**Hand-over after the visit: arm for tending small lathes**

The customer makes small turned parts and can't find night staff. They want a six-axis collaborative arm with grippers that works beside people without a fence. It should unload the finished part and load the blank in one visit to the chuck. We see 300 arms a year.

- **Parts:** 10 to 45 mm across, up to 100 g. Bought tools will also be used, so the rating is 10 kg including tooling, its centre up to 100 mm beyond the tool face.
- **Reach:** 1,150 mm from the shoulder axis to the tool face, with the tool pointing straight out.
- **Motion:** 100°/s at base and shoulder, 150°/s elsewhere. The base turns 270° either way. Repeatability 0.1 mm.
- **Size:** from the elbow outward, no joint barrel thicker than 120 mm. Two people lift the arm, so 40 kg at most with grippers.
- **Surroundings:** coolant splash, IP54. No cables outside the arm.
- **Safety:** ISO 10218-1. After an emergency stop it holds its pose and keeps the part.
- **Tool face:** ISO 9409-1-50-4-M6, with 24 V for bought tools.
- **Stand:** four M12 bolts on a 254 mm circle; two 8 mm pins 208 mm apart on one diagonal.
- **Supply:** our cabinet gives 48 V DC, about 400 W, and a CAN bus.

Cost to make should stay near €14,000. We are a small machine builder: no single tool may cost over €10,000, and two fitters assemble everything.

# The design

**What 10 kg asks at full stretch**

I put 612 mm between shoulder and elbow and 566 mm from elbow to first wrist axis. With the tool pointing straight out, its face lies 612 + 566 + 132.5 = 1,310 mm from the shoulder axis.

The worst pose for torque bends the wrist so that its offsets add up. A load centred 100 mm beyond the face is then √(172.5² + 232.5²) = 290 mm from the first wrist axis, and 1,468 mm from the shoulder. The load alone asks 10 × 9.81 × 1.468 = 144 N m there. With the arm's own weight I estimate 287 N m at the shoulder and 138 at the elbow. At a wrist joint the load asks 28 N m, and the wrist's own parts add about 6.

**Six hollow joints, set side by side**

The upper arm runs beside the column. A fork holding it between two cheeks would be stiffer, but it needs a second bearing and stops the arm from swinging right round.

Motors without gears would be quiet and free of play. But at 16 kPa of shear in a 110 mm air gap, the shoulder's motor would have to be 0.94 m long. Planetary gearboxes are cheap, but 3 arc minutes of play become 1.1 mm at 1,310 mm, against the 0.1 mm wanted. So each joint has a strain wave gear.

I buy the gears as bare component sets. A boxed unit would put its own case inside our housing, which we would pay for six times out of €14,000, and the barrels may be only 120 mm thick. Bare sets let five housings share one 106 mm barrel.

**Torque, joint by joint**

| | Waist | Shoulder | Elbow | Wrists |
|---|---|---|---|---|
| Gear | 120:1 | 120:1 | 120:1 | 100:1 |
| Asked, N m | no weight | 287 | 138 | 34 |
| Rated, N m | 281 | 281 | 140 | 40 |
| Peak, N m | 430 | 430 | 200 | 56 |

The gear's limit for mean torque sets the first three ratings. The wrist's comes from its motor: 0.5 × 100 × 0.8 = 40 N m. At rated torque the shoulder's motor has 15 kPa in its air gap and the elbow's 16, about what I expect a closed housing to bear for long. A thermistor guards each motor.

One crossed roller bearing carries each output. The shoulder's 430 N m peak tilts the waist's bearing, so that one has a 114 mm race and allows 580 N m; the shoulder's own size allows only 410. In a hard stop of the waist I estimate 381 N m on the shoulder's bearing and 194 on the elbow's, which allows 215. Both are still to be tested.

**Holding the pose without power**

The shoulder's rotor must be held with 287 / 120 = 2.4 N m. A friction brake at 31 mm radius would need about 130 N of spring force, even with two faces, and a magnet to match. Instead a spring drops a hardened pin between the four spokes of a star on the rotor. The spring needs only 2.4 N, so a 14 mm solenoid lifts the pin. A friction band in the star's bore slips under shock and spares the gear, but not the bearings: the shoulder's may hold 4.5 × 1.2 × 120 = 648 N m where the waist's bearing allows 580, and a wrist's 96 where 91 is allowed. Both bands must slip sooner.

The price is some sinking before a spoke meets the pin: at most 90° / 120 = 0.75° at the shoulder, or 17 mm at 1,310 mm. The other joints add to that, and a hand underneath could be crushed. The joints that carry weight therefore need friction brakes after all; their room, weight and current must be worked out.

**Castings, tubes and caps**

Base, housings and tubes are A356 castings; the tubes are turned, the others machined at their seats. Die casting would thin the walls, but its tools cost more than €10,000. The slim barrels that take a drive are cast with 4 mm walls and bored to 3 mm, which leaves 2 mm round the elbow's drive.

The upper tube tapers from 105 to 79 mm with a wall of about 4 mm, 3.7 at the narrow end. Even if the shoulder's whole 430 N m reached its narrow end, the bending stress would be 430,000 / 15,800 = 27 MPa. A356-T6 bears about 60 in fatigue, enough for a notch factor of 2 at the flange. Casting the flanges on saves a joint. In the sockets their screws lean out 10°, so that a straight driver clears the tube.

Seven PC-ABS caps snap on over foam gaskets. Five are alike, so one mould makes 1,500 a year. Moulded NBR rings close the turning seams with a greased lip.

Gear cases, motor cases and end shields are turned from 6061. Rotor shafts are 42CrMo4 with ground bearing seats; output shafts are 7075.

**Two claws on one wedge**

A single gripper would have to leave the machine between part and blank. Two side by side would both enter the chuck's space. I set them on a wedge, each 60° off the last axis, so a half turn of that joint swaps them.

In each claw a servo's 17-tooth pinion drives a 24-tooth crank, which drives its twin. Parallel links keep the fingers straight. The pads open from 0.3 to 54 mm. At the servo's rated 0.15 N m each pad presses with at least 0.15 × 24/17 / (2 × 0.042 × cos 19°) = 2.7 N. With friction of 0.5, two pads hold 2.7 N against a part's 1 N.

Frames, palms, links and cranks are laser cut, so they need no tooling. The pinion is hobbed stainless steel.

**Wires, boards and supply**

From link to link the wires run through 12 mm bores in the output shafts. Four joints have 360 to 410 mm of loose single wires between holds to take up ±360°; a jacketed cable would be too stiff. The elbow's ±160° is spread over 800 mm.

Each joint has its own drive board under the cap, so only supply and bus pass from joint to joint. Two encoders per joint feed two separate watching channels. One count of the 19-bit output encoder is 0.016 mm at 1,310 mm.

The shoulder's peak torque at full speed would take 430 × 2.09 / 0.8 = 1,120 W. The controller therefore limits acceleration and shares the 400 W among the axes.

After an emergency stop the drives brake the arm, and half a second later a relay cuts brake and motor supply. Logic and tool supply stay on, so the claws keep their grip.

**Assembly by two fitters, and service**

Each motor is closed on the bench as a unit, then lowered into its barrel from the cap's side. Foot, elbow and wrist are built, run in and calibrated as three units, and the two tubes join them. The end effector plugs itself in on the flange and is held by two screws. Caps close last.

In service a whole unit comes off its tubes and a spare goes on. A single joint has no outside screws, so it is parted only on the bench.

**Check against the brief**

- **Payload, 10 kg at 100 mm:** met over a working cycle, whose mean is what the gear's limit counts. A steady swing from full stretch to upright has a cubic mean of 0.75 × 287 = 216 N m at the shoulder, against 281, and 0.75 × 138 = 104 at the elbow, against 140. Work that never leaves full stretch misses by 2% at the shoulder, 287 against 281. With the load at the tool face it is 281, with nothing to spare, and the elbow's estimated 138 against 140 is too close to call. Even 9 kg centred 100 mm beyond the face asks 143 + 130 = 273 N m of the shoulder and 54 + 76 = 130 of the elbow, too close on estimated weights. This stays open: the buyer must be asked to allow less at full stretch, as the elbow's next larger gear needs a 120 mm bearing, which no 120 mm barrel can hold.
- **Reach:** met, 1,310 mm for 1,150.
- **Speed:** 120 and 180°/s, met with light loads, as the bare arm takes 143 × 1.75 / 0.8 = 313 W at 100°/s; missed when the shoulder lifts 10 kg at full stretch, where 100°/s alone takes 287 × 1.75 = 500 W. At the motor's shaft that is 500 / 0.8 = 625 W: can the cabinet give more than that for a second?
- **Base travel:** met, 360° either way for 270°.
- **Repeatability:** to be tested.
- **Barrels:** met, 106 mm for 120.
- **Mass:** met, an estimated 34.6 kg, which leaves 5.4 kg for the friction brakes, springs and servos, whose weight is open.
- **Parts:** size met, 0.3 to 54 mm; grip not shown, as coolant and acceleration eat into the 2.7 N a pad. Both must be worked out with the new servo.
- **One visit:** swapping the claws sweeps about 425 mm; do the lathes have that room?
- **IP54:** to be tested. The open claws work in the splash, where a plain servo would let coolant in, so theirs are sealed to IP67.
- **No outside cables:** met. At each gripper 17 mm of the servo's lead would lie open between saddle and frame, so a bent cover is screwed down over it.
- **ISO 10218-1:** to be tested; no performance level has been assessed, and work without a fence needs contact forces worked out.
- **Emergency stop:** part kept only if the grip proves enough; pose missed, by the sinking above. If the mains fail, the claws let go, which is a miss too; each needs a spring that closes it, and a servo strong enough to open it again. The spring's force over the whole opening, and the servo's size, must be worked out.
- **Tool face, 24 V and stand:** met: four M6 on 50 mm, 0.5 A, four M12 on 254 mm, pins 208 mm apart.
- **Supply:** 48 V and CAN met; 400 W relies on power sharing, to be tested.
- **Cost:** not costed; quotes for the moulds (€10,000 each at most) and the two fitters' hours for 300 arms are missing too. The shared barrel and cap, bare gear sets, cast tubes and laser-cut claws serve it.

Weak spots to test first are the solenoid's pull when hot, the elbow motor's temperature, and wire life. The last joint has only 185 mm of free wire, or 1,950°/m at full travel, though its four wires are thin.

**An arm that still sinks and drops parts**

The model that follows has neither the friction brakes nor the claws' springs and stronger servos. Both changes, and bands that slip sooner, hold up its release.

design.py (build123d, millimetres) builds the pieces and their assembly, and ends with product, the parts list, where each made piece names the folder of its shop programs. Its other words: bodies: what moves as one, the first standing still; joins: how the copies of a body hold; joints: a tree, each at 0 in the pose drawn; stops: copies that meet at the end of a range; loops: pins that close a linkage; couples: gears, screws, belts and cables; springs: their two ends; order: each copy with the way it comes from, and how far; show: about six seconds of the product at work; stands: false if it is held, hung or bolted down; mounted: what a wall, door or bench holds; carries: the load of its use; yearly: how many are made in a year; spec: the ratings, loads, sizes and flows of such a product; drives: what moves each axis; tools: tool points with their payload; harnesses: wires and cables with their ends, holds and runs, cut to length. Part 1 of 4:

FILE: design.py
"""Six-axis collaborative arm, 10 kg, with two geared claw grippers on a wedge."""

import math
from collections import defaultdict
from dataclasses import dataclass, replace
from functools import cache
from types import SimpleNamespace

from build123d import *


# ---------------------------------------------------------------- skeleton and pose
SHOULDER_HEIGHT = 185
UPPER_ARM = 612
FOREARM = 566
WRIST_CLOCKING = 16.5  # wrist 1 is doweled to the forearm at this angle
BRANCH_Z = 79.5  # from a housing's seam to the axis of its branch
SEAM = 3
SHOULDER_ANGLE, ELBOW_ANGLE = 36.5, 99.2
WRIST_ANGLES = (141, -111, 9)

# ---------------------------------------------------------------- fits and threads
FIT = 0.04  # play of pilots and bonded seats, off the shaft
SHIELD_FIT, TUBE_FIT = 0.06, 0.1
GEAR_FIT = 0.01  # H6/h6 on the pilots that centre a strain wave set
TIGHT = 0.01  # k5 under a ball bearing
SEAT_GRIP = 0.01  # K6 round a ball bearing
SEAT_PLAY = 0.02  # G6 round one that floats
RUBBER_GRIP, RUBBER_STRETCH, NOSE_STRETCH = 0.4, 1, 0.6  # a side: oversize in a socket, undersize on the base or a tube, and on a nose
LIP_T, LIP_L, LIP_BEND = 0.9, 2.2, 0.4  # a seam's greased lip bends so far, and presses with about 0.03 N a mm
SEAL_W, SEAL_SKIRT, SEAL_GAP = 6, 1, 0.4  # a seam ring's width; the skirt that guards its lip
LEAD_IN = 0.5
EDGE_BREAK = 0.4  # on the castings' cut edges that a hand meets
DRAFT = 1.2
CAST_FILLET = 3
CAST_STOCK = 1.5
PITCH = {2: 0.4, 2.5: 0.45, 3: 0.5, 4: 0.7, 5: 0.8, 6: 1, 8: 1.25}
CLEAR = {2: 2.4, 2.5: 2.9, 3: 3.4, 4: 4.5, 5: 5.5, 6: 6.6, 8: 9}
COUNTERBORE = {3: 6, 4: 8, 6: 11}
CAP_HEADS = {2: (3.8, 1.5), 2.5: (4.5, 2), 3: (5.5, 2.5), 4: (7, 3), 5: (8.5, 4), 6: (10, 5), 8: (13, 6)}  # ISO 4762: head, key
HEAD_PLAY = 0.5
DOWEL_D, DOWEL_L, DOWEL_DEEP = 4, 10, 5
HUB_HOLE = 14
# grommets: hole, bore and neck
BOARD_HOLE, BOARD_T = 12, 1.6
BOARD_GROMMET, TOOL_GROMMET = (BOARD_HOLE, 3.5, BOARD_T), (BOARD_HOLE, 2.2, BOARD_T)
GUIDE_GROMMET, LEAD_GROMMET = (HUB_HOLE, 12, 8.5), (7, 2.2, 3)
GROMMET_RIM, GROMMET_HEAD_T, GROMMET_TIP = 1.2, 2, 1.2


# ---------------------------------------------------------------- housings and caps
@dataclass(frozen=True)
class Shell:
    """A T-shaped housing with its cap: z along the barrel from the seam, x along the branch."""

    d: float
    length: float
    wall: float
    branch_d: float
    branch_l: float
    cap_low: float  # the cap's height over the branch
    cap_high: float  # and on the far side,
    cap_round: float  # where its round is so wide


COLUMN = Shell(d=166, length=166.5, wall=5, branch_d=132, branch_l=104, cap_low=13, cap_high=66, cap_round=58)
SHOULDER = Shell(d=132, length=159, wall=4, branch_d=132, branch_l=131, cap_low=6, cap_high=36, cap_round=36)
WRIST = Shell(d=106, length=159, wall=4, branch_d=106, branch_l=90, cap_low=6, cap_high=35, cap_round=35)
ROOT = Shell(d=106, length=159, wall=4, branch_d=106, branch_l=83, cap_low=6, cap_high=35, cap_round=35)
COLUMN_BLEND = 4
BRANCH_WALL = 4.1
RELIEF_D, RELIEF_W = 82, 8  # a groove round the wrists' bearings lightens them
RIM = 3  # wall at a cap's mouth, a bored barrel and a tube's socket
NOSE = 2.5  # carries the seam ring
BEARING_ROOM = 1  # round a bearing that is sunk in the next link
CAP_WALL = 2.5
CROWN_STEP = 0.4  # the flat crown has a crisp edge
GASKET_T, GASKET_GAP = 2, 1.35
HOOK_W, HOOK_T, HOOK_L, HOOK_TIP, HOOK_BARB, HOOK_LEAD, HOOK_PLAY = 16, 2, 15, 6, 1.2, 1, 0.1
HOOK_ANGLES = (45, 135, 225, 315)
HOOK_RELEASE = 70  # each hook holds 85 N or more, and lets go under a lever at the rim
CATCH_DEEP, CATCH_H, CATCH_CUTTER, CATCH_ARC = 1.3, 5, 40, 22

# ---------------------------------------------------------------- base
BASE_D, BASE_H = 178, 100
BASE_WALL, BASE_ROOF, BASE_BOSS_D = 8, 80, 170
BASE_FACE = SHOULDER_HEIGHT - BRANCH_Z - SEAM
LUG_R, LUG_W, LUG_T, LUG_FLARE, LUG_SWEEP, LUG_EDGE = 127, 47, 26, 24, 14, 2
LUG_BORE_D = 20
LUG_BORE_DEEP, LUG_HOLE = 13, 13.5  # for ISO 4762 M12
BASE_PIN_D, BASE_PIN_R, BASE_PIN_DEEP, BASE_SLOT_L = 8, 104, 10, 12  # H7 hole and slot for the stand's ISO 2338 pins
ARCH_W, ARCH_H = 26, 25  # in the skirt, for the cabinet's plug
RIB_W, RIB_R, RIB_Z, LEDGE_R, LEDGE_T = 12, 64, 36, 60, 4
PANEL_D, PANEL_T, PANEL_SCREW_R, PANEL_THREAD, SOCKET_X, EARTH_AT = 156, 6, 72, 9, 48, (38, 30)
PANEL_SEAL, PANEL_GROOVE = (130, 2), (3, 1.5)  # O-ring: bore, cord; its groove: width, depth
P_CLIP_AT, P_CLIP_BORE, P_CLIP_T, P_CLIP_W, P_CLIP_ARM = (12, -33), 4.2, 1, 8, 7
SOCKET_THREAD, SOCKET_PITCH, SOCKET_BACK, SOCKET_D, SOCKET_DROP, SOCKET_REACH = 16, 1, 8, 17, 16, 43  # angled M17 receptacle


# ---------------------------------------------------------------- tubes
@dataclass(frozen=True)
class TubeEnd:
    d: float
    flange_d: float
    pcd: float
    screws: int


SHOULDER_END = TubeEnd(d=105, flange_d=126, pcd=114, screws=12)
SLIM_END = TubeEnd(d=79, flange_d=100, pcd=88, screws=8)
ROOT_END = TubeEnd(d=100, flange_d=100, pcd=84, screws=8)
TUBE_WALL, FOREARM_WALL, TUBE_SCREW, FLANGE_T, SOCKET_DEEP, SOCKET_RING = 4, 3, 4, 8, 13, 10
SCREW_LEAN = 10  # a flange's screws lean away from the tube, so that a straight driver and its handle clear it
ROOT_SEAT, ROOT_BORE, ROOT_RING, ROOT_THREAD = 4, 72, 15, 10
UPPER_TUBE_L = UPPER_ARM - SHOULDER.branch_l - WRIST.branch_l + 2 * SOCKET_DEEP
FOREARM_TUBE_L = FOREARM - BRANCH_Z + ROOT_SEAT - WRIST.branch_l + SOCKET_DEEP

# ---------------------------------------------------------------- joint drives
EFFICIENCY, OUTPUT_SCREWS = 0.8, 8
WIDE_SCREW, RACE_RELIEF = (5, 20), (2, 3.5)  # hold the waist's bearing and gear case; the recess of a bearing's seal, which clears their tips
FRONT_BEARING, REAR_BEARING, INNER_BEARING = (30, 42, 7), (25, 37, 7), (15, 21, 4)  # ISO 15: 6806, 6805, 6702
CASE_WALL, CASE_SKIN, CASE_LIP, CASE_ROOM = 8.5, 1.5, 1.5, 1  # front wall of the motor case
CASE_BOSS_D, CASE_BOSS = 49, 2  # carries the groove behind the front bearing
SNAP_T, SNAP_W, SNAP_GROOVE_D, SNAP_GROOVE_W = 0.8, 2.2, 43.3, 0.9  # light spiral retaining ring for a 42 mm bore
WINDING, WINDING_GAP, AIR_GAP = 4, 1, 0.5
SHIELD_T, SHIELD_SPIGOT = 5, 4
WALL_RECESS, HUB_GROOVE_W, SHIELD_BOSS_D = 2, 10, 46  # room for a long motor in its case, on its shaft and in its end shield
LEAD_ANGLE, LEAD_W, LEAD_DEEP, LEAD_NOTCH, LEAD_CORNER = -22, 14, 11, 7.5, 4.5  # notches for the motor leads
TIE_SCREW, TIE_BOLTS, TIE_THREAD, TIE_COLLAR = 3, 4, 10, 13.5
PEG_D, PEG_PLAY, CASE_PEG_L, PLATE_PEG_L, PEG_ANGLE = 3, 0.1, 8, 20, -30  # dowels that clock the motor case and place the encoder plate
CAM_PCD, CAM_SCREWS, CAM_THREAD, CAM_HUB_D = 24, 4, 7, 33.5  # wave generator to rotor shaft
ROTOR_BORE, WIRE_BORE, CLAMP_T, OUTPUT_PILOT = 17, 12, 4, 2  # an XT30 plug passes the output shaft
ROTOR_HOLLOW, ROTOR_NOSE = 19.5, 11  # the bore widens behind the wave generator's screws
# Behind the motor the six joints differ only in the brake's band, the board and its heat spreader; heights count from the end shield.
STAR_Z, STAR_T, STAR_TEETH, STAR_TIP_R, STAR_TIP_W, STAR_ROOT_W, STAR_FILLET = 0.5, 2, 4, 32.5, 4, 12, 5.5
STAR_HUB_D, STAR_FOOT_D, STAR_TOP = 32, 28.6, 4.5
BAND_T, BAND_GRIP = 0.6, 0.15  # friction band in the star's ground bore, which slips only under shock
BEARING_TOP = REAR_BEARING[2] - SHIELD_T - SHIELD_SPIGOT
PRELOAD_WASHER = (33.4, 36.4, 0.4, 0.8)  # bore, outside, strip and fitted height; 21 N on the rear bearing
WASHER_WAVES, WASHER_BITE = 3, 0.2
CLIP_T, CLIP_GROOVE_D, CLIP_GROOVE_W = 1.2, 23.9, 1.3  # DIN 471 for 25 mm
BRAKE_R, BRAKE_ANGLE, BRAKE_STROKE = 31, 120, 5
PIN_D, PIN_L, PIN_Z, PIN_EDGE, PIN_SCREW, PIN_THREAD = 5, 11.5, 3.5, 0.1, (3, 4), 5
GUIDE_D, GUIDE_H, GUIDE_SPIGOT, GUIDE_GRIP, GUIDE_THREAD = 14, 17, 12, 0.05, 5.5
GUIDE_FLOOR, GUIDE_SLOT, GUIDE_BACK = PIN_Z + PIN_L - BRAKE_STROKE, STAR_T + 2 * STAR_Z, STAR_TIP_R + STAR_Z - BRAKE_R
SOLENOID_D, SOLENOID_L, SOLENOID_THREAD, SOLENOID_PITCH, SOLENOID_NOSE = 14, 20, 10, 1, 4
SOLENOID_VOLTS, SOLENOID_WATTS = 12, 3  # the winding's continuous rating
SOLENOID_HOLD = 5  # N, seated
PLUNGER_D, PLUNGER_L, PLUNGER_PLAY, TAIL_D, TAIL_L = 6, 12, 0.1, 2, 21
SPRING_D, SPRING_WIRE, SPRING_L, SPRING_FREE, SPRING_COILS = 4, 0.35, 8, 15, 9  # 2.4 N lifted, 0.7 N dropped
RING_D, RING_T, MOTOR_RING_Z, MOTOR_RING_BORE = 34, 4, 7, 24
OUTPUT_RING_Z, OUTPUT_TRACK, OUTPUT_RING_L, RING_HUB_D, RING_FLATS = 16, 3, 7, 20, 14
HEAD_R, HEAD_L, HEAD_W, HEAD_T, HEAD_SCREWS, HEAD_ANGLE = 22, 9, 18, 6, 12, 240
POST_R, POST_ANGLE, LOWER_POST, UPPER_POST, TIE_POST, PLATE_T = 37, 60, 12, 10, 20, 3
BOARD_D, BOARD_FLAT, BOARD_NOTCH, TONGUE_X, TONGUE_W = 84, 33, 16, 46, 17
BOARD_Z = LOWER_POST + PLATE_T + UPPER_POST
# The three large bridges lose up to 8 W each, which a gap pad and an aluminium spreader lead into the end shield, at 4 K/W in all.
SINK_X, SINK_W, SINK_T, SINK_CORNER, SINK_ROOT = (14, 32), 40, 4, 1.5, 3.5  # the plate under the transistors and shunts
SINK_LEG, SINK_LEG_W, SINK_ANGLE, SINK_ROOM = (34, 44), 16, 24, 1  # its leg, from radius to radius
SINK_SCREW, SINK_SCREW_AT, SINK_THREAD = (3, 25), (37.8, 4), 6
GAP_PAD_T, GAP_PAD_FITTED = 1, 0.85
SINK_H = BOARD_Z - GAP_PAD_FITTED
# supply and bus toward the branch and through the shaft, motor, brake, both encoders, the motor's thermistor, the tool and a second motor plug
SOCKETS = {"J1": (21.5, 24.5), "J2": (0, 19.6), "J3": (9, 25.8), "J4": (-7.6, 13), "J5": (36, 0), "J6": (-32, 17.5), "J7": (-20.5, -21), "J8": (-8, -28),
           "J9": (11, -22), "J10": (0.7, -19), "J11": (42.5, 0)}


@dataclass(frozen=True)
class Drive:
    """One size of joint, after the catalogue sizes of its gear set and bearing; z counts from the seam."""

    size: int
    series: str
    ratio: int
    screws: int  # round the bearing, and round the circular spline
    bearing: tuple  # crossed roller bearing: bore, outside, height
    race_d: float
    tilt_nm: float  # the moment that the bearing allows
    bearing_z: float
    bearing_pcd: float
    bearing_screw: tuple
    spigot_d: float
    output_pcd: float
    output_screw: tuple
    cup: tuple  # flexspline: outside, length, boss diameter, boss height, bore
    cup_room: float
    cup_dowels: int  # carry the torque from the flexspline into the bearing
    spline: tuple  # circular spline: outside, width
    spline_pcd: float
    spline_screw: tuple
    spline_seat: float
    cam_screw: tuple
    shelf_t: float
    shelf_bore: float
    case_d: float
    tie_pcd: float
    tie_l: float
    shield_l: float  # of the two screws that keep the motor shut
    stator: tuple  # outside, bore, length
    rotor_bore: float
    grams: tuple  # output bearing, gear set, motor
    gear_nm: float  # the gear's limit for its mean torque
    peak: float  # set in the drive, within the gear's limit for repeated peaks
    speed: float
    motor_nm: float
    amps: float
    band: tuple  # the brake's band: width, strip
    slip_nm: float  # holds the rated torque, within two thirds of the gear's limit for shocks; tried on each joint, to a fifth either way
    wide: tuple = ()  # outside and screw circle of a wider bearing, which has screws of its own
    recessed: bool = False  # the winding's front end lies in a recess of the motor case
    shield_recess: float = 0  # and its rear end in one of this diameter in the end shield

    rated = property(lambda s: min(s.gear_nm, round(s.motor_nm * s.ratio * EFFICIENCY)))
    bearing_name = property(lambda s: "Waist bearing" if s.wide else f"Output bearing {s.size}")
    band_name = property(lambda s: "Waist friction band" if s.wide else f"Friction band {s.size}")
    ring_d = property(lambda s: s.wide[0] if s.wide else s.bearing[1])
    ring_pcd = property(lambda s: s.wide[1] if s.wide else s.bearing_pcd)
    spot_d = property(lambda s: max(s.case_d, s.ring_d) + 1)
    hub_z = property(lambda s: s.bearing_z - 1 - OUTPUT_PILOT)
    hub_t = property(lambda s: 2 * s.output_screw[0])
    hub_web = property(lambda s: s.hub_t / 2)
    dowel_r = property(lambda s: s.spigot_d / 2 - 4.5)
    cup_z = property(lambda s: s.hub_z + s.bearing[2])
    clamp_z = property(lambda s: s.cup_z + s.cup[3])
    clamp_d = property(lambda s: s.cup[2] + 4)
    seat_z = property(lambda s: s.cup_z - 0.5)
    shelf_z = property(lambda s: s.seat_z + s.shelf_t)
    gear_top = property(lambda s: s.cup_z + s.cup[1])
    spline_z = property(lambda s: s.gear_top - s.spline[1])
    case_z = property(lambda s: s.spline_z + s.spline_seat)
    bolt_z = property(lambda s: s.seat_z + s.bearing_screw[1] - 1.5 * s.bearing_screw[0])
    head_room = property(lambda s: CAP_HEADS[s.spline_screw[0]][0] + HEAD_PLAY)
    heads_z = property(lambda s: s.gear_top + s.spline_screw[0] + HEAD_PLAY)
    shaft_z = property(lambda s: s.gear_top + CASE_ROOM)
    sunk = property(lambda s: s.stator[1] > CASE_BOSS_D)  # the winding lies round the front bearing's boss
    wall_z = property(lambda s: s.shaft_z + CASE_WALL - (WALL_RECESS if s.recessed else 0))
    boss_z = property(lambda s: s.shaft_z + CASE_WALL + CASE_BOSS)
    stator_z = property(lambda s: (s.wall_z if s.sunk else s.boss_z) + WINDING_GAP)
    rear_z = property(lambda s: s.stator_z + s.stator[2] + WINDING_GAP + (0 if s.shield_recess else SHIELD_SPIGOT) + SHIELD_T)


# Stretched out under 10 kg at the flange, tooling included, the arm asks 281 N m of the shoulder and 132 of the elbow; with the load's
# centre 100 mm further out, 287 and 138. A swing from there to upright loads the gears with a mean of 216 and 104. At its rated torque the
# shoulder's motor has a shear of 15 kPa in its air gap, 69 across and 26 long, and the elbow's 16 in 49 by 24; a thermistor guards each winding.
# The controller keeps acceleration within the peak torque. At full speed no motor's back EMF passes 44 V.
# In that pose the waist's peak tilts the shoulder's bearing with 355 N m and the elbow's with 181, and the hardest stop of its brake
# (461 N m) with 381 and 194.
LARGE = Drive(
    size=32, series="high-torque", ratio=120, screws=16, bearing=(26, 120, 22.5), race_d=96, tilt_nm=410, bearing_z=-12, bearing_pcd=110,
    bearing_screw=(5, 25), spigot_d=70, output_pcd=40, output_screw=(8, 50), cup=(82, 42, 52, 8.5, 26), cup_room=86, cup_dowels=4,
    spline=(110, 14), spline_pcd=100, spline_screw=(5, 25), spline_seat=6, cam_screw=(3, 20), shelf_t=8, shelf_bore=90,
    case_d=122, tie_pcd=116, tie_l=65, shield_l=50, stator=(106, 70, 34), rotor_bore=58, grams=(1500, 890, 1220),
    gear_nm=281, peak=430, speed=120, motor_nm=3.5, amps=20, band=(6, 0.3), slip_nm=4.5, recessed=True, shield_recess=103)
# the shoulder's torque tilts the waist; its brake holds no weight, and slips sooner
WAIST = replace(LARGE, wide=(142, 132), race_d=114, tilt_nm=580, grams=(2050, *LARGE.grams[1:]), band=(5, 0.3), slip_nm=3.2)
MEDIUM = Drive(
    size=25, series="high-torque", ratio=120, screws=16, bearing=(20, 94, 18.5), race_d=72, tilt_nm=215, bearing_z=-2, bearing_pcd=86,
    bearing_screw=(4, 20), spigot_d=54, output_pcd=30, output_screw=(6, 40), cup=(63, 34, 40, 6.5, 20), cup_room=66, cup_dowels=4,
    spline=(85, 10), spline_pcd=75, spline_screw=(4, 16), spline_seat=2, cam_screw=(3, 16), shelf_t=7, shelf_bore=69,
    case_d=96, tie_pcd=90.5, tie_l=65, shield_l=50, stator=(80, 50, 32), rotor_bore=40, grams=(740, 420, 670),
    gear_nm=140, peak=200, speed=180, motor_nm=1.8, amps=16, band=(5, 0.25), slip_nm=2.2, shield_recess=77.5)
SMALL = Drive(
    size=20, series="standard", ratio=100, screws=12, bearing=(14, 70, 16.5), race_d=51, tilt_nm=91, bearing_z=-2, bearing_pcd=63,
    bearing_screw=(3, 16), spigot_d=46, output_pcd=24, output_screw=(5, 35), cup=(51, 29, 32, 5.5, 16), cup_room=53, cup_dowels=0,
    spline=(70, 7.5), spline_pcd=62, spline_screw=(3, 12), spline_seat=3, cam_screw=(3, 14), shelf_t=6, shelf_bore=56,
    case_d=84, tie_pcd=77, tie_l=55, shield_l=45, stator=(60, 38, 22), rotor_bore=30, grams=(370, 280, 250),
    gear_nm=49, peak=56, speed=180, motor_nm=0.5, amps=4, band=(4, 0.2), slip_nm=0.8)

# ---------------------------------------------------------------- tool flange and wedge; z counts from the J6 seam
FLANGE_EDGE, FLANGE_CHAMFER, FLANGE_FACE, NECK_D, NECK_FILLET = -35, 5, -53, 79, 6
TOOL_HUB_D, TOOL_HUB_T, FLANGE_ROOM_D = WRIST.d - 2 * SEAL_W, 12, 90
FLANGE_SCREW, FLANGE_SCREW_PCD, FLANGE_SCREWS, FLANGE_SINK = (3, 40), 71, 6, 3.2
FLANGE_DOWEL_ANGLE, FLANGE_DOWEL_L, FLANGE_DOWEL_DEEP = 120, 35, 8
HUB_RELIEF = (52, 8, 6)  # lightening groove: middle diameter, width and depth
TOOL_POST, TOOL_POST_ANGLE, TOOL_BOARD_HOLE, TOOL_BOARD_WAY = 5, 60, 20, 5.5
TOOL_SOCKETS = {"J1": (-19.5, -4.5), "J2": (20, 11), "J3": (33, -6.5)}  # arm, grippers and side socket
TOOL_TIE, TIE_HOLE, TIE_SPAN = (-19.5, 13), 3, 6  # the arm's cable tie
ISO_PCD, ISO_SCREW, ISO_THREAD, ISO_DOWEL, ISO_DOWEL_DEEP = 50, 6, 12, 6, 10  # ISO 9409-1-50-4-M6
ISO_RECESS, ISO_DEEP, ISO_SPIGOT, ISO_SPIGOT_L = 31.5, 11, 63, 6  # its H7 recess and h8 spigot
# The grippers plug themselves in by an M8 pair, IEC 61076-2-104. A flat in a D-shaped hole clocks each half's key to the dowel. The plate's
# pilot enters 10 mm before it seats and its dowel 9, so that the plug is centred and clocked when it enters, at 6.
OUTLET_THREAD, INLET_THREAD, DOCK_PITCH, DOCK_FLAT, DOCK_PLAY = 12, 10, 1, 1, 0.1
DOCK_D, DOCK_DEEP, DOCK_HEAD, DOCK_GAP, DOCK_NUT_T, DOCK_TAIL = 8, 7, 2, 1, 2.5, 3.5
OUTLET_POCKET, INLET_POCKET_D, TOOL_DOWEL_L = (26, 3), 17, 16  # room for a nut's tube spanner, and for both collars
SIDE_Z, SIDE_THREAD, SIDE_SPOT_D, SIDE_SPOT, SIDE_L = -25, 10, 18, 3, 5  # the M8 socket for other tools lies sunk in the flange's side
TOOL_PLATE_T = 7
WEDGE_T, WEDGE_H, WEDGE_SHOULDER = 35, 72, (52, 14)
FACE_Y, FACE_DEEP, SPLAY = 38, 46, 60  # middle of a gripper's face, and its angle from J6
WINDOW_W, WINDOW_TOP, WINDOW_TIP, WINDOW_R, WINDOW_DEEP = 62, 7, 64, 2, 4
WEDGE_PILOT, WEDGE_PILOT_L, WEDGE_HOLE, WEDGE_THREAD, WEDGE_DOWEL_AT = 20, 2, 15, 15, (-10, -31)
CHAMBER_D, CHAMBER_Z, COVER_T, COVER_PLUG, PRY_W, PRY_DEEP = 22, 29, 2, 5, 10, 3

# ---------------------------------------------------------------- gripper: x along its reach from the wedge, z toward the gears
DISC_D, DISC_T, DISC_CHAMFER = 56, 11, 3
DISC_SCREW, DISC_SINK, DISC_THREAD, LEAD_HOLE, LEAD_Z = (11, 6), 5, 8, 9, -12
FRAME_W, FRAME_TOP, FRAME_LOW, FRAME_L, FRAME_T, FRAME_CROWN, FRAME_CORNER, FRAME_SCREW = 65, 24, 28, 48, 3, 22, 8, (21, -3)
ANGLE_W, ANGLE_L, ANGLE_H, ANGLE_SCREW_Y, ANGLE_SCREW_X, ANGLE_SCREW_Z = 26, 14, 15, 8, 9.5, 10.5
ANGLE_T, ANGLE_ROOT, ANGLE_CORNER = 5, 1, 2  # bears a hand's 100 N at the fingertips
PALM_Z, PALM_T, PALM_WINDOW = 2, 6, (73, 14, 8)
PALM_EDGE = [(3.5, 13), (16, 13), (32, 25), (66, 25), (74, 13), (93, 13)]
CRANK_PIVOT, GUIDE_PIVOT = (60, 18), (87, 7)
LINK_L, LINK_W, LINK_EYE, LINK_T, CRANK_W, CRANK_ANGLE = 42, 6, 8, 3, 8, 39
LINK_PLAY, BUSH_D, PIVOT_HOLE = 0.2, 5, 3.1
CRANK_WASHER = (3.2, 9, 0.8)  # ISO 7093 for M3
MODULE, CRANK_TEETH, PINION_TEETH = 1.5, 24, 17
CRANK_BACKLASH, PINION_BACKLASH = 0.25, 0.1  # off a laser-cut tooth, and off a hobbed one
PINION_HUB_D, PINION_BOSS = 13, 1.5
PINION_NECK_D, PINION_NECK, PALM_HOLE = 10, 4.5, 14
SERVO_L, SERVO_W, SERVO_BELOW, SERVO_ABOVE, SERVO_BOSS, SERVO_TOP, SERVO_OFFSET = 22.8, 12, 17, 6, 10, 14, 5.4
SERVO_SCREWS, SERVO_TAB, SERVO_PLAY = 28, 2, 0.5
SPLINE_D, SPLINE_ROOT, SPLINE_TEETH, SPLINE_PLAY, SPLINE_WASHER = 5, 4.4, 20, 0.1, (2.2, 7, 0.8)  # 20T micro servo spline
SADDLE_W, SADDLE_H, SADDLE_T, SADDLE_SPAN, SADDLE_L, SADDLE_SCREWS = 20, 18, 2, 40, 64, 55.5
LEAD_COVER_X, LEAD_COVER_W, LEAD_COVER_SPAN, LEAD_COVER_L, LEAD_COVER_SCREWS = 14, 15, 16, 34, 27  # between the frame's screw heads, as high as the saddle
FINGER_BACK = [(-5, -3), (-3, 6), (28, -4), (71, -4), (96, -19)]
FINGER_JAW, FINGER_HEEL, FINGER_TIP, FINGER_HOLLOW, FINGER_KNEE, PAD_T = -28, (23, 35), (79, 93), 12, (19, -17), 3.5
FINGER_WINDOWS = [
    [(5, 1.5), (5, -7), (17, -2.5)], [(9, -8.5), (23, -3.5), (20, -15)], [(21, -17), (34, -17), (25, -27)],
    [(31, -6), (44, -6), (35, -16)], [(47, -6), (48, -15), (34, -21)], [(49, -6), (65, -6), (57, -14.5)],
    [(68, -6), (60, -14), (74, -17.5)], [(70, -5.5), (87, -15.5), (77, -19)], [(77, -21), (94, -17.5), (90, -27)]]
GRIP_RANGE = (-20, 35)  # of a crank: pads together, to 54 mm apart
PINION_X = CRANK_PIVOT[0] - math.sqrt((MODULE * (CRANK_TEETH + PINION_TEETH) / 2) ** 2 - (CRANK_PIVOT[1] - SERVO_OFFSET) ** 2)
KNUCKLE = (GUIDE_PIVOT[0] - CRANK_PIVOT[0], GUIDE_PIVOT[1] - CRANK_PIVOT[1])
SHELF_TOP = FRAME_T - FRAME_LOW
GEAR_Z = PALM_Z + PALM_T + LINK_PLAY

ON = (Align.CENTER, Align.CENTER, Align.MIN)
UNDER = (Align.CENTER, Align.CENTER, Align.MAX)


# ================================================================ helpers
def frame(origin, x, z):
    return Location(Plane(origin, x_dir=x, z_dir=z))


def polar(r, angle):
    return r * math.cos(math.radians(angle)), r * math.sin(math.radians(angle))


def bolt_circle(pcd, count, between=False):
    return [polar(pcd / 2, (k + between / 2) * 360 / count) for k in range(count)]


def from_above(points, z):
    return [Pos(x, y, z) for x, y in points]


def from_below(points, z):
    return [Pos(x, y, z) * Rot(180, 0, 0) for x, y in points]


def chamfered(points):
    """The corners of a half section (r, z); a third number breaks that corner."""
    corners = []
    for k, (r, z, *c) in enumerate(points):
        if not c:
            corners.append((r, z))
            continue
        for r1, z1, *_ in (points[k - 1], points[(k + 1) % len(points)]):
            share = c[0] / math.hypot(r1 - r, z1 - z)
            corners.append((r + (r1 - r) * share, z + (z1 - z) * share))
    return corners


def half_section(points, rounds=()):
    """A sketch to revolve about z; rounds are (r, z, radius)."""
    with BuildSketch(Plane.XZ) as sketch:
        with BuildLine():
            Polyline(chamfered(points), close=True)
        make_face()
        for r, z, radius in rounds:
            fillet(sketch.vertices().sort_by_distance((r, z))[0], radius)
    return sketch.sketch


def ring_section(bore, d, z0, z1, edge=0):
    c = (edge,) if edge else ()
    return [(bore / 2, z0, *c), (d / 2, z0, *c), (d / 2, z1, *c), (bore / 2, z1, *c)]


def drill_depth(d, depth):
    return depth + 3 * PITCH[d]


def blind_hole(d, depth, pilot_d, pilot_deep):
    """A tapped or reamed hole, with the drilled end under it."""
    point = pilot_d / 2 / math.tan(math.radians(59))
    with BuildPart() as hole:
        revolve(half_section([(0, 0), (d / 2, 0), (d / 2, -depth), (pilot_d / 2, -depth), (pilot_d / 2, -pilot_deep), (0, -pilot_deep - point)]), Axis.Z)
    return hole.part


def tap(places, d, depth):
    hole = blind_hole(d, depth, d - PITCH[d], drill_depth(d, depth))
    with Locations(*places):
        add(hole, mode=Mode.SUBTRACT)


def ream(places, d, depth):
    hole = blind_hole(d, depth, d - 0.2, depth + 1)
    with Locations(*places):
        add(hole, mode=Mode.SUBTRACT)


def drill(places, d, depth):
    with Locations(*places):
        Cylinder(d / 2, depth, align=UNDER, mode=Mode.SUBTRACT)


def break_rim(face, d):
    """Chamfers the outer edge of a round face; z points out of the face."""
    r = d / 2
    revolve(face * half_section([(r - EDGE_BREAK, 0), (r + EDGE_BREAK, 0), (r + EDGE_BREAK, -2 * EDGE_BREAK)]), Axis(face), mode=Mode.SUBTRACT)


POSTS = [polar(POST_R, POST_ANGLE + 120 * k) for k in range(3)]
TOOL_POSTS = [polar(POST_R, TOOL_POST_ANGLE + 120 * k) for k in range(3)]
PLATE_PEGS = [polar(POST_R, PEG_ANGLE + 180 * k) for k in range(2)]
BRAKE_AT = polar(BRAKE_R, BRAKE_ANGLE)
HEAD_HOLES = [tuple(Vector(HEAD_R, side * HEAD_SCREWS / 2).rotate(Axis.Z, HEAD_ANGLE))[:2] for side in (-1, 1)]
SINK_SCREWS = [tuple(Vector(SINK_SCREW_AT[0], side * SINK_SCREW_AT[1]).rotate(Axis.Z, SINK_ANGLE))[:2] for side in (-1, 1)]
BRANCH_AXIS = Axis((0, 0, BRANCH_Z), (1, 0, 0))


def on_branch(x):
    """A frame on the branch's axis, its z pointing out of the branch."""
    return frame((x, 0, BRANCH_Z), (0, 0, -1), (1, 0, 0))


def hub_of(shell):
    """The seam of the joint that carries this housing by its branch."""
    return on_branch(shell.branch_l + SEAM)


def socket_of(shell):
    return on_branch(shell.branch_l - SOCKET_DEEP)


def rim_slope(shell):
    return math.degrees(math.atan2(shell.cap_high - shell.cap_low, shell.d))


def rim_z(shell):
    return shell.length - (shell.cap_low + shell.cap_high) / 2


def rim_plane(shell, offset=0):
    """The slanted underside of the cap."""
    return Plane(Pos(0, 0, rim_z(shell)) * Rot(0, -rim_slope(shell), 0) * Pos(0, 0, offset))


def catch_z(shell, angle):
    """The ledge on which the cap's hook at this angle catches."""
    return round(rim_z(shell) + polar(shell.d / 2 - RIM, angle)[0] * math.tan(math.radians(rim_slope(shell))) - HOOK_L)


def leaning_screws(end, down=0):
    """Where the heads bear on a flange's coned back, seen from its face, or places so far down their axes."""
    return [Rot(0, 0, (k + 0.5) * 360 / end.screws) * Pos(end.pcd / 2, 0, FLANGE_T) * Rot(0, SCREW_LEAN, 0) * Pos(0, 0, -down) for k in range(end.screws)]


def dowel_at(drive):
    return [polar(drive.dowel_r, 180 / OUTPUT_SCREWS)]


def cup_dowels_at(drive):
    return [polar(drive.cup[2] / 2 - 3.5, 180 / OUTPUT_SCREWS + k * 360 / drive.cup_dowels) for k in range(drive.cup_dowels)]


def case_peg_at(drive):
    return [(drive.tie_pcd / 2, 0)]


def shield_screws_at(drive):
    return [(0, side * drive.tie_pcd / 2) for side in (-1, 1)]


# ================================================================ castings
def housing_skin(shell, stock=0):
    """Barrel and branch as one solid, up to the cap's gasket."""
    with BuildPart() as skin:
        with BuildSketch(Plane.XY.offset(-NOSE - stock)):
            Circle(shell.d / 2)
        extrude(amount=shell.length + NOSE + 2 * stock)
        with BuildSketch(Plane(on_branch(0))):
            Circle(shell.branch_d / 2)
        extrude(amount=shell.branch_l + stock)
        if shell.branch_d < shell.d:
            fillet(skin.edges().filter_by(GeomType.BSPLINE), COLUMN_BLEND)
        split(bisect_by=rim_plane(shell, stock - GASKET_GAP), keep=Keep.BOTTOM)
    return skin.part


def branch_floor(shell, carried):
    """Where the hollow of the branch ends, behind a tube's socket or a joint's hub."""
    if isinstance(carried, TubeEnd):
        return shell.branch_l - SOCKET_DEEP - SOCKET_RING
    return shell.branch_l + SEAM + carried.hub_z + OUTPUT_PILOT - carried.hub_web


def barrel_floor(drive):
    return (drive.shelf_z if drive else ROOT_SEAT + FLANGE_T) + CAST_STOCK


def housing_room(shell, drive, carried, past=1):
    """The cored hollow of a housing."""
    r, z = shell.d / 2 - shell.wall, barrel_floor(drive)
    rb, x = shell.branch_d / 2 - BRANCH_WALL, branch_floor(shell, carried)
    with BuildPart() as room:
        revolve(half_section([(0, z), (r, z), (r, shell.length + past), (0, shell.length + past)], [(r, z, CAST_FILLET)]), Axis.Z)
        revolve(on_branch(0) * half_section([(0, 0), (rb, 0), (rb, x), (0, x)], [(rb, x, CAST_FILLET)]), BRANCH_AXIS)
        if isinstance(carried, TubeEnd):
            with Locations(on_branch(x)):
                Cylinder(carried.d / 2 - TUBE_WALL, shell.branch_l - x + past, align=ON)
        else:
            top, rh = shell.branch_l + SEAM + carried.hub_z - carried.hub_t, carried.spigot_d / 2
            boss = [(0, top), (rh, top), (rh + x + 1 - top, x + 1), (0, x + 1)]
            revolve(on_branch(0) * half_section(boss), BRANCH_AXIS, mode=Mode.SUBTRACT)
    return room.part


def cut_hub(seam, drive):
    """Pilot, tapped holes, dowel hole and wire hole for a joint's output."""
    floor, r = drive.hub_z + OUTPUT_PILOT, drive.spigot_d / 2
    pilot = [(0, drive.hub_z), (r, drive.hub_z), (r, floor - LEAD_IN), (r + LEAD_IN, floor), (0, floor)]
    revolve(seam * half_section(pilot), Axis(seam), mode=Mode.SUBTRACT)
    if floor < -SEAM:
        drill([seam * Pos(0, 0, -SEAM)], drive.ring_d + 2 * BEARING_ROOM, -SEAM - floor)
    drill([seam * p for p in from_above(bolt_circle(drive.output_pcd, OUTPUT_SCREWS), drive.hub_z)], drive.output_screw[0], drive.hub_t)
    drill([seam * Pos(0, 0, drive.hub_z)], HUB_HOLE, drive.hub_t)
    ream([seam * p for p in from_above(dowel_at(drive), drive.hub_z)], DOWEL_D, DOWEL_DEEP)


def cut_socket(floor, end):
    """Seat, tapped holes and dowel hole for a tube's flange."""
    r = end.flange_d / 2
    seat = [(0, 0), (r, 0), (r, SOCKET_DEEP - LEAD_IN), (r + LEAD_IN, SOCKET_DEEP), (0, SOCKET_DEEP)]
    revolve(floor * half_section(seat), BRANCH_AXIS, mode=Mode.SUBTRACT)
    drill([floor * p for p in leaning_screws(end)], TUBE_SCREW, FLANGE_T + SOCKET_RING + 1)
    ream([floor * Pos(end.pcd / 2, 0, 0)], DOWEL_D, DOWEL_DEEP)


def cut_shelf(face_z, seat_d, seat_z, bore, top_z, spot_d):
    """Seat, bore and back face at the seam end of a barrel."""
    r, top = seat_d / 2, top_z + CAST_STOCK + CAST_FILLET
    revolve(half_section([(0, face_z), (r + LEAD_IN, face_z), (r, face_z + LEAD_IN), (r, seat_z), (bore / 2, seat_z),
                          (bore / 2, top_z), (spot_d / 2, top_z), (spot_d / 2, top), (0, top)]), Axis.Z, mode=Mode.SUBTRACT)


def mouth_z(shell, drive=None):
    """A barrel is bored past the cap's hooks; a slim one that takes a drive, down to its shelf."""
    if drive and shell is not COLUMN:
        return barrel_floor(drive) + CAST_FILLET
    return min(catch_z(shell, angle) for angle in HOOK_ANGLES) - HOOK_TIP - 1


def nose_of(shell, drive):
    """How far a housing reaches into its seam."""
    return NOSE if drive and drive.ring_d < shell.d - 2 * SEAL_W else 0


def make_housing(shell, drive, carried):
    """A housing with this drive in its barrel (none: the forearm tube), and a tube or a joint on its branch."""
    mouth, seat, face = shell.d / 2 - RIM, shell.d / 2 - SEAL_W, -nose_of(shell, drive)
    with BuildPart() as housing:
        add(housing_skin(shell))
        add(housing_room(shell, drive, carried), mode=Mode.SUBTRACT)
        # mouth and catches for the cap
        drill([Pos(0, 0, shell.length)], 2 * mouth, shell.length - mouth_z(shell, drive))
        for angle in HOOK_ANGLES:
            with BuildSketch(Plane.XY.offset(catch_z(shell, angle))):
                way = [polar(mouth + CATCH_DEEP - CATCH_CUTTER / 2, angle + k * CATCH_ARC / 2) for k in (-1, 0, 1)]
                SlotArc(Edge.make_three_point_arc(*way), CATCH_CUTTER)
            extrude(amount=-CATCH_H, mode=Mode.SUBTRACT)
        if face:
            nose = [(seat - LEAD_IN, face), (seat, face + LEAD_IN), (seat, 0), (shell.d, 0), (shell.d, face)]
            revolve(half_section(nose), Axis.Z, mode=Mode.SUBTRACT)
        else:
            split(bisect_by=Plane.XY, keep=Keep.TOP)
        if drive:
            cut_shelf(face, drive.ring_d, drive.seat_z, drive.shelf_bore, drive.shelf_z, drive.spot_d)
            drill(from_above(bolt_circle(drive.ring_pcd, drive.screws, True), drive.shelf_z), CLEAR[drive.bearing_screw[0]], drive.shelf_t)
            if drive.wide:
                drill(from_above(bolt_circle(drive.bearing_pcd, drive.screws, True), drive.shelf_z), WIDE_SCREW[0], drive.shelf_t)
            if drive is SMALL:
                revolve(half_section(ring_section(RELIEF_D - RELIEF_W, RELIEF_D + RELIEF_W, -NOSE, drive.seat_z)), Axis.Z, mode=Mode.SUBTRACT)
        else:
            cut_shelf(face, ROOT_END.flange_d, ROOT_SEAT, ROOT_BORE, ROOT_SEAT + FLANGE_T, ROOT_END.pcd + 10)
            drill(from_below(bolt_circle(ROOT_END.pcd, ROOT_END.screws, True), ROOT_SEAT), CLEAR[TUBE_SCREW], FLANGE_T)
            drill(from_below([(ROOT_END.pcd / 2, 0)], ROOT_SEAT), DOWEL_D, FLANGE_T)
        if isinstance(carried, TubeEnd):
            cut_socket(socket_of(shell), carried)
        else:
            cut_hub(hub_of(shell), carried)
        break_rim(Rot(180, 0, 0), shell.d)
        break_rim(on_branch(shell.branch_l), shell.branch_d)
    return housing.part


HOUSINGS = {
    "Column housing": (COLUMN, WAIST, LARGE),
    "Shoulder housing": (SHOULDER, LARGE, SHOULDER_END),
    "Elbow housing": (WRIST, MEDIUM, SLIM_END),
    "Forearm root": (ROOT, None, MEDIUM),
    "Forearm head": (WRIST, SMALL, SLIM_END),
    "Wrist housing": (WRIST, SMALL, SMALL),
}


def make_column_housing():
    return make_housing(*HOUSINGS["Column housing"])


def make_shoulder_housing():
    return make_housing(*HOUSINGS["Shoulder housing"])


def make_elbow_housing():
    return make_housing(*HOUSINGS["Elbow housing"])


def make_forearm_root():
    return make_housing(*HOUSINGS["Forearm root"])


def make_forearm_head():
    return make_housing(*HOUSINGS["Forearm head"])


def make_wrist_housing():
    return make_housing(*HOUSINGS["Wrist housing"])


def drum_r(z):
    return BASE_D / 2 + (0.6 * BASE_H - z) * math.tan(math.radians(DRAFT))  # draft


def base_skin(stock=0):
    """The drum, and four lugs that flare into it and sweep up to it."""
    spread, top = drum_r(-stock) - drum_r(0), BASE_FACE + stock
    with BuildPart() as base:
        with BuildSketch(Plane.XY.offset(-stock)) as plan:
            Circle(drum_r(-stock) - 0.3)
            for angle in (45, 135):
                SlotCenterToCenter(2 * LUG_R, LUG_W + 2 * spread, rotation=angle)
            fillet([v for v in plan.vertices() if math.hypot(v.X, v.Y) < LUG_R], LUG_FLARE - spread)
        extrude(amount=stock + LUG_T + LUG_SWEEP, taper=DRAFT)
        root = drum_r(LUG_T + LUG_SWEEP) - 0.6
        above = [(root, LUG_T), (BASE_D, LUG_T), (BASE_D, BASE_H), (root, BASE_H)]
        revolve(half_section(above, [(root, LUG_T, LUG_SWEEP + 4)]), Axis.Z, mode=Mode.SUBTRACT)
        revolve(half_section([(0, -stock), (drum_r(-stock), -stock), (drum_r(top), top), (0, top)]), Axis.Z)
        fillet([e for e in base.edges() if (e @ 0.5).Z > LUG_T - 0.1 and math.hypot((e @ 0.5).X, (e @ 0.5).Y) > drum_r(0)], LUG_EDGE)
    return base.part


def base_room(past=0):
    """The cored hollow, round the hub, four ribs and the ledge for the socket panel."""
    hub, rh = BASE_FACE + SEAM + LARGE.hub_z - LARGE.hub_t, LARGE.spigot_d / 2
    wall = lambda z: (drum_r(z) - BASE_WALL, z)
    ledge = [wall(RIB_Z - 2), (LEDGE_R, RIB_Z - 2), (LEDGE_R, RIB_Z + LEDGE_T), wall(RIB_Z + LEDGE_T + 1)]
    roof = [wall(BASE_ROOF), (rh + BASE_ROOF - hub, BASE_ROOF)]
    hollow = [(0, -past), wall(-past), *ledge, *roof, (rh, hub), (0, hub)]
    with BuildPart() as room:
        revolve(half_section(hollow, [(*corner, 2.5) for corner in ledge] + [(*corner, 2 * CAST_FILLET) for corner in roof]), Axis.Z)
        with BuildSketch(Plane.XY.offset(BASE_ROOF + 1)) as ribs:
            with PolarLocations(BASE_D / 2, 4, 45):
                RectangleRounded(BASE_D - 2 * RIB_R + 4, RIB_W + 3, 4.5)
        extrude(ribs.sketch, amount=BASE_ROOF + 3 - RIB_Z, dir=(0, 0, -1), taper=1.5, mode=Mode.SUBTRACT)
    return room.part


def base_slot_sketch():
    with BuildSketch() as slot:
        with PolarLocations(BASE_PIN_R, 1, 225):
            SlotOverall(BASE_SLOT_L, BASE_PIN_D)
    return slot.sketch


def make_base():
    lugs = bolt_circle(2 * LUG_R, 4, True)
    with BuildPart() as base:
        add(base_skin())
        add(base_room(), mode=Mode.SUBTRACT)
        r = BASE_BOSS_D / 2
        revolve(half_section([(r, BASE_H), (BASE_D, BASE_H), (BASE_D, BASE_FACE), (r - LEAD_IN, BASE_FACE), (r, BASE_FACE - LEAD_IN)]), Axis.Z, mode=Mode.SUBTRACT)
        with Locations(*from_above(lugs, LUG_T)):
            CounterBoreHole(LUG_HOLE / 2, LUG_BORE_D / 2, LUG_BORE_DEEP)
        cut_hub(Pos(0, 0, BASE_FACE + SEAM), WAIST)
        drill([Pos(0, 0, RIB_Z)], PANEL_D + 1, RIB_Z)
        tap(from_below(bolt_circle(2 * PANEL_SCREW_R, 4, True), RIB_Z), 4, PANEL_THREAD)
        ream(from_below([polar(BASE_PIN_R, 45)], 0), BASE_PIN_D, BASE_PIN_DEEP)
        extrude(base_slot_sketch(), amount=BASE_PIN_DEEP, mode=Mode.SUBTRACT)
        with Locations((BASE_D / 2, 0)):
            Box(4 * BASE_WALL, ARCH_W, ARCH_H, align=ON, mode=Mode.SUBTRACT)
        arch = [e for e in base.edges(Select.LAST) if (p := e @ 0.5).Z > 1 and abs(p.Y) < ARCH_W and p.Z < ARCH_H + 1 and math.hypot(p.X, p.Y) > drum_r(p.Z) - 1]
        chamfer(arch, EDGE_BREAK)
        break_rim(Pos(0, 0, BASE_H), 2 * drum_r(BASE_H))
        with Locations(*from_above(lugs, LUG_T)):
            Cone(LUG_BORE_D / 2, LUG_BORE_D / 2 + EDGE_BREAK, EDGE_BREAK, align=UNDER, mode=Mode.SUBTRACT)
    return base.part


def flange_back(end, r):
    """A flange's thickness at this radius: its back is square to the screws."""
    return FLANGE_T + (end.pcd / 2 - r) * math.tan(math.radians(SCREW_LEAN))


def flanged_end(end, z, way, wall=TUBE_WALL):
    """Corners of a tube's flange, from its face at z inward along way."""
    r = (end.flange_d - TUBE_FIT) / 2
    return [(end.d / 2 - wall, z), (r, z, LEAD_IN), *[(x, z + way * flange_back(end, x)) for x in (r, end.d / 2)]]


def upper_tube_section():
    return flanged_end(SHOULDER_END, 0, 1) + flanged_end(SLIM_END, UPPER_TUBE_L, -1)[::-1]


def forearm_tube_section():
    r = (ROOT_END.d - TUBE_FIT) / 2
    ring = [(r - FOREARM_WALL - 0.5, 2 * ROOT_RING), (ROOT_BORE / 2, ROOT_RING), (ROOT_BORE / 2, 0), (r, 0, LEAD_IN), (r, FLANGE_T)]
    return ring + flanged_end(SLIM_END, FOREARM_TUBE_L, -1, FOREARM_WALL)[::-1]


def drill_flange(face, end):
    drill([face * Rot(180, 0, 0) * p for p in leaning_screws(end, -1)], CLEAR[TUBE_SCREW], FLANGE_T + 2)
    drill([face * Pos(end.pcd / 2, 0, 0)], DOWEL_D, FLANGE_T + 1)


def make_upper_tube():
    # cast with its flanges and turned, where a larger maker would swage it
    with BuildPart() as tube:
        revolve(half_section(upper_tube_section()), Axis.Z)
        drill_flange(Rot(180, 0, 0), SHOULDER_END)
        drill_flange(Pos(0, 0, UPPER_TUBE_L), SLIM_END)
    return tube.part

def make_forearm_tube():
    with BuildPart() as tube:
        revolve(half_section(forearm_tube_section()), Axis.Z)
        tap(from_below(bolt_circle(ROOT_END.pcd, ROOT_END.screws, True), 0), TUBE_SCREW, ROOT_THREAD)
        with Locations(*from_below([(ROOT_END.pcd / 2, 0)], 0)):
            add(blind_hole(DOWEL_D, DOWEL_DEEP + 0.9, DOWEL_D - 0.2, DOWEL_DEEP + 1), mode=Mode.SUBTRACT)
        drill_flange(Pos(0, 0, FOREARM_TUBE_L) * Rot(0, 0, -WRIST_CLOCKING), SLIM_END)
    return tube.part


def make_socket_panel():
    with BuildPart() as panel:
        with BuildSketch():
            Circle(PANEL_D / 2)
            with Locations(*bolt_circle(2 * PANEL_SCREW_R, 4, True)):
                Circle(CLEAR[4] / 2, mode=Mode.SUBTRACT)
        extrude(amount=PANEL_T)
        middle, (width, deep) = sum(PANEL_SEAL), PANEL_GROOVE
        revolve(half_section(ring_section(middle - width, middle + width, PANEL_T - deep, PANEL_T)), Axis.Z, mode=Mode.SUBTRACT)
        drill([Pos(*P_CLIP_AT, PANEL_T)], 3, PANEL_T)
        drill([Pos(SOCKET_X, 0, PANEL_T)], SOCKET_THREAD, PANEL_T)
        drill([Pos(*EARTH_AT, PANEL_T)], 4, PANEL_T)
    return panel.part


# ================================================================ caps, gaskets and rings
@cache
def dome(shell, inset=0):
    """A cap's outside, or its inside: a round that grows from the branch's side to the far side, up to a flat crown."""
    r, top, sections = shell.d / 2 - inset, shell.length - inset, []
    for step in range(-1 if inset else 0, 9):
        turn = math.radians(90 * step / 8)
        down = 1 - math.sin(turn)
        inward = 0.97 * (1 - math.cos(turn)) * (step > 0) + 0.03 * math.sin(turn)  # leaves the rim with draft
        near = Vector(r - (shell.cap_low - inset) * inward, 0, top - (shell.cap_low - inset) * down)
        far = Vector((shell.cap_round - inset) * inward - r, 0, top - (shell.cap_high - inset) * down)
        plane = Plane((near + far) / 2, x_dir=near - far, z_dir=(near - far).cross(Vector(0, 1, 0)))
        sections.append(Wire([Edge.make_ellipse((near - far).length / 2, (near - far).X / 2, plane)]))
    return Solid.make_loft(sections)


def cap_finger(section, angle):
    """A finger of this half section, with draft on its sides."""
    z0, z1 = min(p[1] for p in section), max(p[1] for p in section)
    spread = HOOK_W / 2 + (z1 - z0) * math.tan(math.radians(DRAFT))
    with BuildPart() as finger:
        revolve(Rot(0, 0, angle + 180) * half_section(section), Axis.Z)
        with BuildSketch(Plane(frame((0, 0, 0), (*polar(1, angle + 90), 0), (*polar(1, angle), 0)))):
            Polygon((-HOOK_W / 2, z0 - 1), (HOOK_W / 2, z0 - 1), (spread, z1 + 1), (-spread, z1 + 1), align=None)
        extrude(amount=BASE_D, mode=Mode.INTERSECT)
    return finger.part


@cache
def cap_features(shell):
    """Four snap hooks under the rim, whose tapered tips centre the cap, and their roots in the dome."""
    r, top, slope, hooks, roots = shell.d / 2 - RIM - HOOK_PLAY, shell.length, math.tan(math.radians(DRAFT)), [], []
    for angle in HOOK_ANGLES:
        catch = catch_z(shell, angle)
        tip, back = catch - HOOK_TIP, lambda z: (r - HOOK_T - (z - catch) * slope, z)
        ramp = lambda out: (r + out, catch - (out - HOOK_PLAY) / math.tan(math.radians(HOOK_RELEASE)))
        hooks.append(cap_finger([back(tip), (r - HOOK_LEAD, tip), (r + HOOK_BARB, catch - 1), ramp(HOOK_BARB), ramp(0), (r, top), back(top)], angle))
        roots.append(cap_finger([back(tip), (shell.d / 2, tip), (shell.d / 2, top), back(top)], angle))
    with BuildPart() as fingers:
        add(hooks)
        split(bisect_by=rim_plane(shell), keep=Keep.BOTTOM)
    with BuildPart() as room:
        add(dome(shell, CAP_WALL))
        add(roots, mode=Mode.SUBTRACT)
    return fingers.part, room.part


def cap_skin(shell):
    with BuildPart() as skin:
        add(dome(shell))
        crown = skin.faces().sort_by(Axis.Z)[-1].bounding_box()
        with Locations((crown.center().X, 0, shell.length)):
            Cone(crown.size.X / 2 - CROWN_STEP / 2, crown.size.X / 2 - CROWN_STEP, CROWN_STEP, align=ON)
    return skin.part


def make_cap(shell):
    fingers, room = cap_features(shell)
    with BuildPart() as cap:
        add(cap_skin(shell))
        add(room, mode=Mode.SUBTRACT)
        add(fingers)
    return cap.part


def make_gasket(shell):
    stretch = 1 / math.cos(math.radians(rim_slope(shell)))
    with BuildPart() as gasket:
        with BuildSketch():
            Ellipse(shell.d / 2 * stretch, shell.d / 2)
            Ellipse((shell.d / 2 - RIM) * stretch, shell.d / 2 - RIM, mode=Mode.SUBTRACT)
        extrude(amount=GASKET_T)
    return gasket.part


def seam_ring_section(shell):
    r, body = shell.d / 2, -SEAM / 2
    bore, foot = r - SEAL_W - NOSE_STRETCH, -SEAM - LIP_BEND
    root, tip = bore + 1.5 * LIP_T, bore + 1.5 * LIP_T + LIP_L
    lip = [(root - LIP_T / 2, body - LIP_T), (tip - LIP_T / 2, foot), (tip, foot), (tip, foot + LIP_T), (root, body)]
    skirt = [(r - SEAL_SKIRT, body), (r - SEAL_SKIRT, SEAL_GAP - SEAM), (r, SEAL_GAP - SEAM)]
    return [(bore, 0), (bore, body - LIP_T), *lip, *skirt, (r, 0)]


def make_seam_ring(shell):
    """A V-ring. Stretched onto its seat, its lip wipes the next link's machined face 2.5 to 3 mm inside the rim."""
    with BuildPart() as ring:
        revolve(half_section(seam_ring_section(shell)), Axis.Z)
    return ring.part


def make_root_ring():
    """Closes the still seam between the forearm's root and its tube."""
    with BuildPart() as ring:
        revolve(half_section(ring_section(ROOT_END.d - 2 * NOSE_STRETCH, ROOT.d, 0, SEAM)), Axis.Z)
    return ring.part


def tube_ring_section(end):
    r, bore = end.flange_d / 2, end.d / 2 - RUBBER_STRETCH
    return [(bore, SEAM), (bore, 0), (r - 1.4, 0), (r - 1.4, -SEAM), (r + RUBBER_GRIP, -SEAM, 2 * RUBBER_GRIP), (r + RUBBER_GRIP, 0), (r + RIM, 0), (r + RIM, SEAM)]


def make_tube_ring(end):
    """Closes a socket over the screws of the tube's flange."""
    with BuildPart() as ring:
        revolve(half_section(tube_ring_section(end)), Axis.Z)
    return ring.part


def make_base_ring():
    """Its round runs out in a thin lip, which wipes the column's underside."""
    height, foot, bore, r = BASE_FACE + SEAM - BASE_H - LIP_BEND, BASE_D / 2 - 1, BASE_BOSS_D / 2 - RUBBER_STRETCH, COLUMN.d / 2
    tip = r - LIP_L - RUBBER_STRETCH
    lip = [(r, height), (tip, height + 2 * LIP_BEND), (tip, height + 2 * LIP_BEND - LIP_T), (r, height - LIP_T), (bore, height - 1.5 * LIP_T)]
    with BuildPart() as ring:
        revolve(half_section([(bore, 0), (foot, 0), (foot, height), *lip], [(foot, height, foot - r - LEAD_IN)]), Axis.Z)
    return ring.part


# ================================================================ made parts of a joint
def gear_case_section(s):
    bore, spigot, foot, top = s.cup_room / 2, (s.shelf_bore - FIT) / 2, s.bearing[1] / 2 + 1.5, s.case_z - s.shelf_z
    collar = [(foot, top - TIE_COLLAR), (s.case_d / 2, top - TIE_COLLAR, LEAD_IN)] if foot < s.case_d / 2 else []
    return [(bore, -3), (spigot, -3, LEAD_IN), (spigot, 0), (min(foot, s.case_d / 2), 0, LEAD_IN), *collar,
            (s.case_d / 2, top, LEAD_IN), (s.spline[0] / 2, top, LEAD_IN), (s.spline[0] / 2, top - s.spline_seat), (bore, top - s.spline_seat, LEAD_IN)]


def spline_thread(s):
    return s.spline_screw[1] - s.spline[1] + 2


def make_gear_case(s):
    top, bolts = s.case_z - s.shelf_z, bolt_circle(s.bearing_pcd, s.screws, True)
    with BuildPart() as case:
        revolve(half_section(gear_case_section(s)), Axis.Z)
        with Locations(*from_above(bolts, top)):
            CounterBoreHole(CLEAR[s.bearing_screw[0]] / 2, s.head_room / 2, s.case_z - s.bolt_z)
        tap(from_above(bolt_circle(s.spline_pcd, s.screws), top - s.spline_seat), s.spline_screw[0], spline_thread(s))
        tap(from_above(bolt_circle(s.tie_pcd, TIE_BOLTS, True), top), TIE_SCREW, TIE_THREAD)
        ream(from_above(case_peg_at(s), top), PEG_D, CASE_PEG_L / 2)
    return case.part


def motor_case_section(s):
    """z counts from the face that stands on the gear case."""
    floor, foot, top = s.shaft_z - s.case_z, s.heads_z + CASE_SKIN - s.case_z, s.rear_z - SHIELD_T - s.case_z
    stack, r, seat = s.stator_z + WINDING - s.case_z, s.stator[0] / 2, (FRONT_BEARING[1] - SEAT_GRIP) / 2
    boss = floor + CASE_WALL + CASE_BOSS
    return [(s.spline[0] / 2, 0, LEAD_IN), (s.case_d / 2, 0, LEAD_IN), (s.case_d / 2, foot, LEAD_IN), (r + 2.5, foot), (r + 2.5, top, LEAD_IN),
            (r, top, LEAD_IN), (r, stack), (r - 1, stack), (r - 1, boss), (seat, boss, 0.3),
            (seat, floor + CASE_LIP), (seat - 2, floor + CASE_LIP), (seat - 2, floor), (s.spline[0] / 2, floor)]


def snap_groove_z(s):
    """The ring bears on the groove's far side, and the bearing on the ring."""
    return s.shaft_z - s.case_z + CASE_WALL + SNAP_T - SNAP_GROOVE_W


def make_motor_case(s):
    top, groove = s.rear_z - SHIELD_T - s.case_z, snap_groove_z(s)
    with BuildPart() as case:
        revolve(half_section(motor_case_section(s)), Axis.Z)
        revolve(half_section(ring_section(FRONT_BEARING[0], SNAP_GROOVE_D, groove, groove + SNAP_GROOVE_W)), Axis.Z, mode=Mode.SUBTRACT)
        if s.sunk:
            revolve(half_section(ring_section(CASE_BOSS_D, s.stator[0] - 2, s.wall_z - s.case_z, s.boss_z - s.case_z)), Axis.Z, mode=Mode.SUBTRACT)
        with Locations(*bolt_circle(s.tie_pcd, TIE_BOLTS, True)):
            Hole(CLEAR[TIE_SCREW] / 2)
        drill(from_below(shield_screws_at(s), 0), TIE_SCREW, top)
        drill(from_below(case_peg_at(s), 0), PEG_D + PEG_PLAY, top)
        drill(from_below(bolt_circle(s.spline_pcd, s.screws), 0), s.head_room, s.heads_z - s.case_z)
        with Locations(Rot(0, 0, LEAD_ANGLE) * Pos(s.stator[0] / 2, 0, top)):
            Box(LEAD_W, LEAD_W, LEAD_DEEP, align=UNDER, mode=Mode.SUBTRACT)
    return case.part


def end_shield_section(s):
    """z = 0 is the rear face."""
    front, spigot, seat = -SHIELD_T - SHIELD_SPIGOT, (s.stator[0] - SHIELD_FIT) / 2, (REAR_BEARING[1] + SEAT_PLAY) / 2
    floor = BEARING_TOP + PRELOAD_WASHER[3]
    return [(seat, front, LEAD_IN), (spigot, front, LEAD_IN), (spigot, -SHIELD_T), (s.case_d / 2, -SHIELD_T, LEAD_IN), (s.case_d / 2, 0, LEAD_IN),
            (seat - 2, 0, 0.3), (seat - 2, floor), (seat, floor)]


def lead_notch_sketch(s):
    """The leads of the two large motors lie in it while the motor slides down its barrel."""
    with BuildSketch() as notch:
        with PolarLocations(s.case_d / 2, 1, LEAD_ANGLE):
            RectangleRounded(2 * LEAD_NOTCH, LEAD_W, LEAD_CORNER)
    return notch.sketch
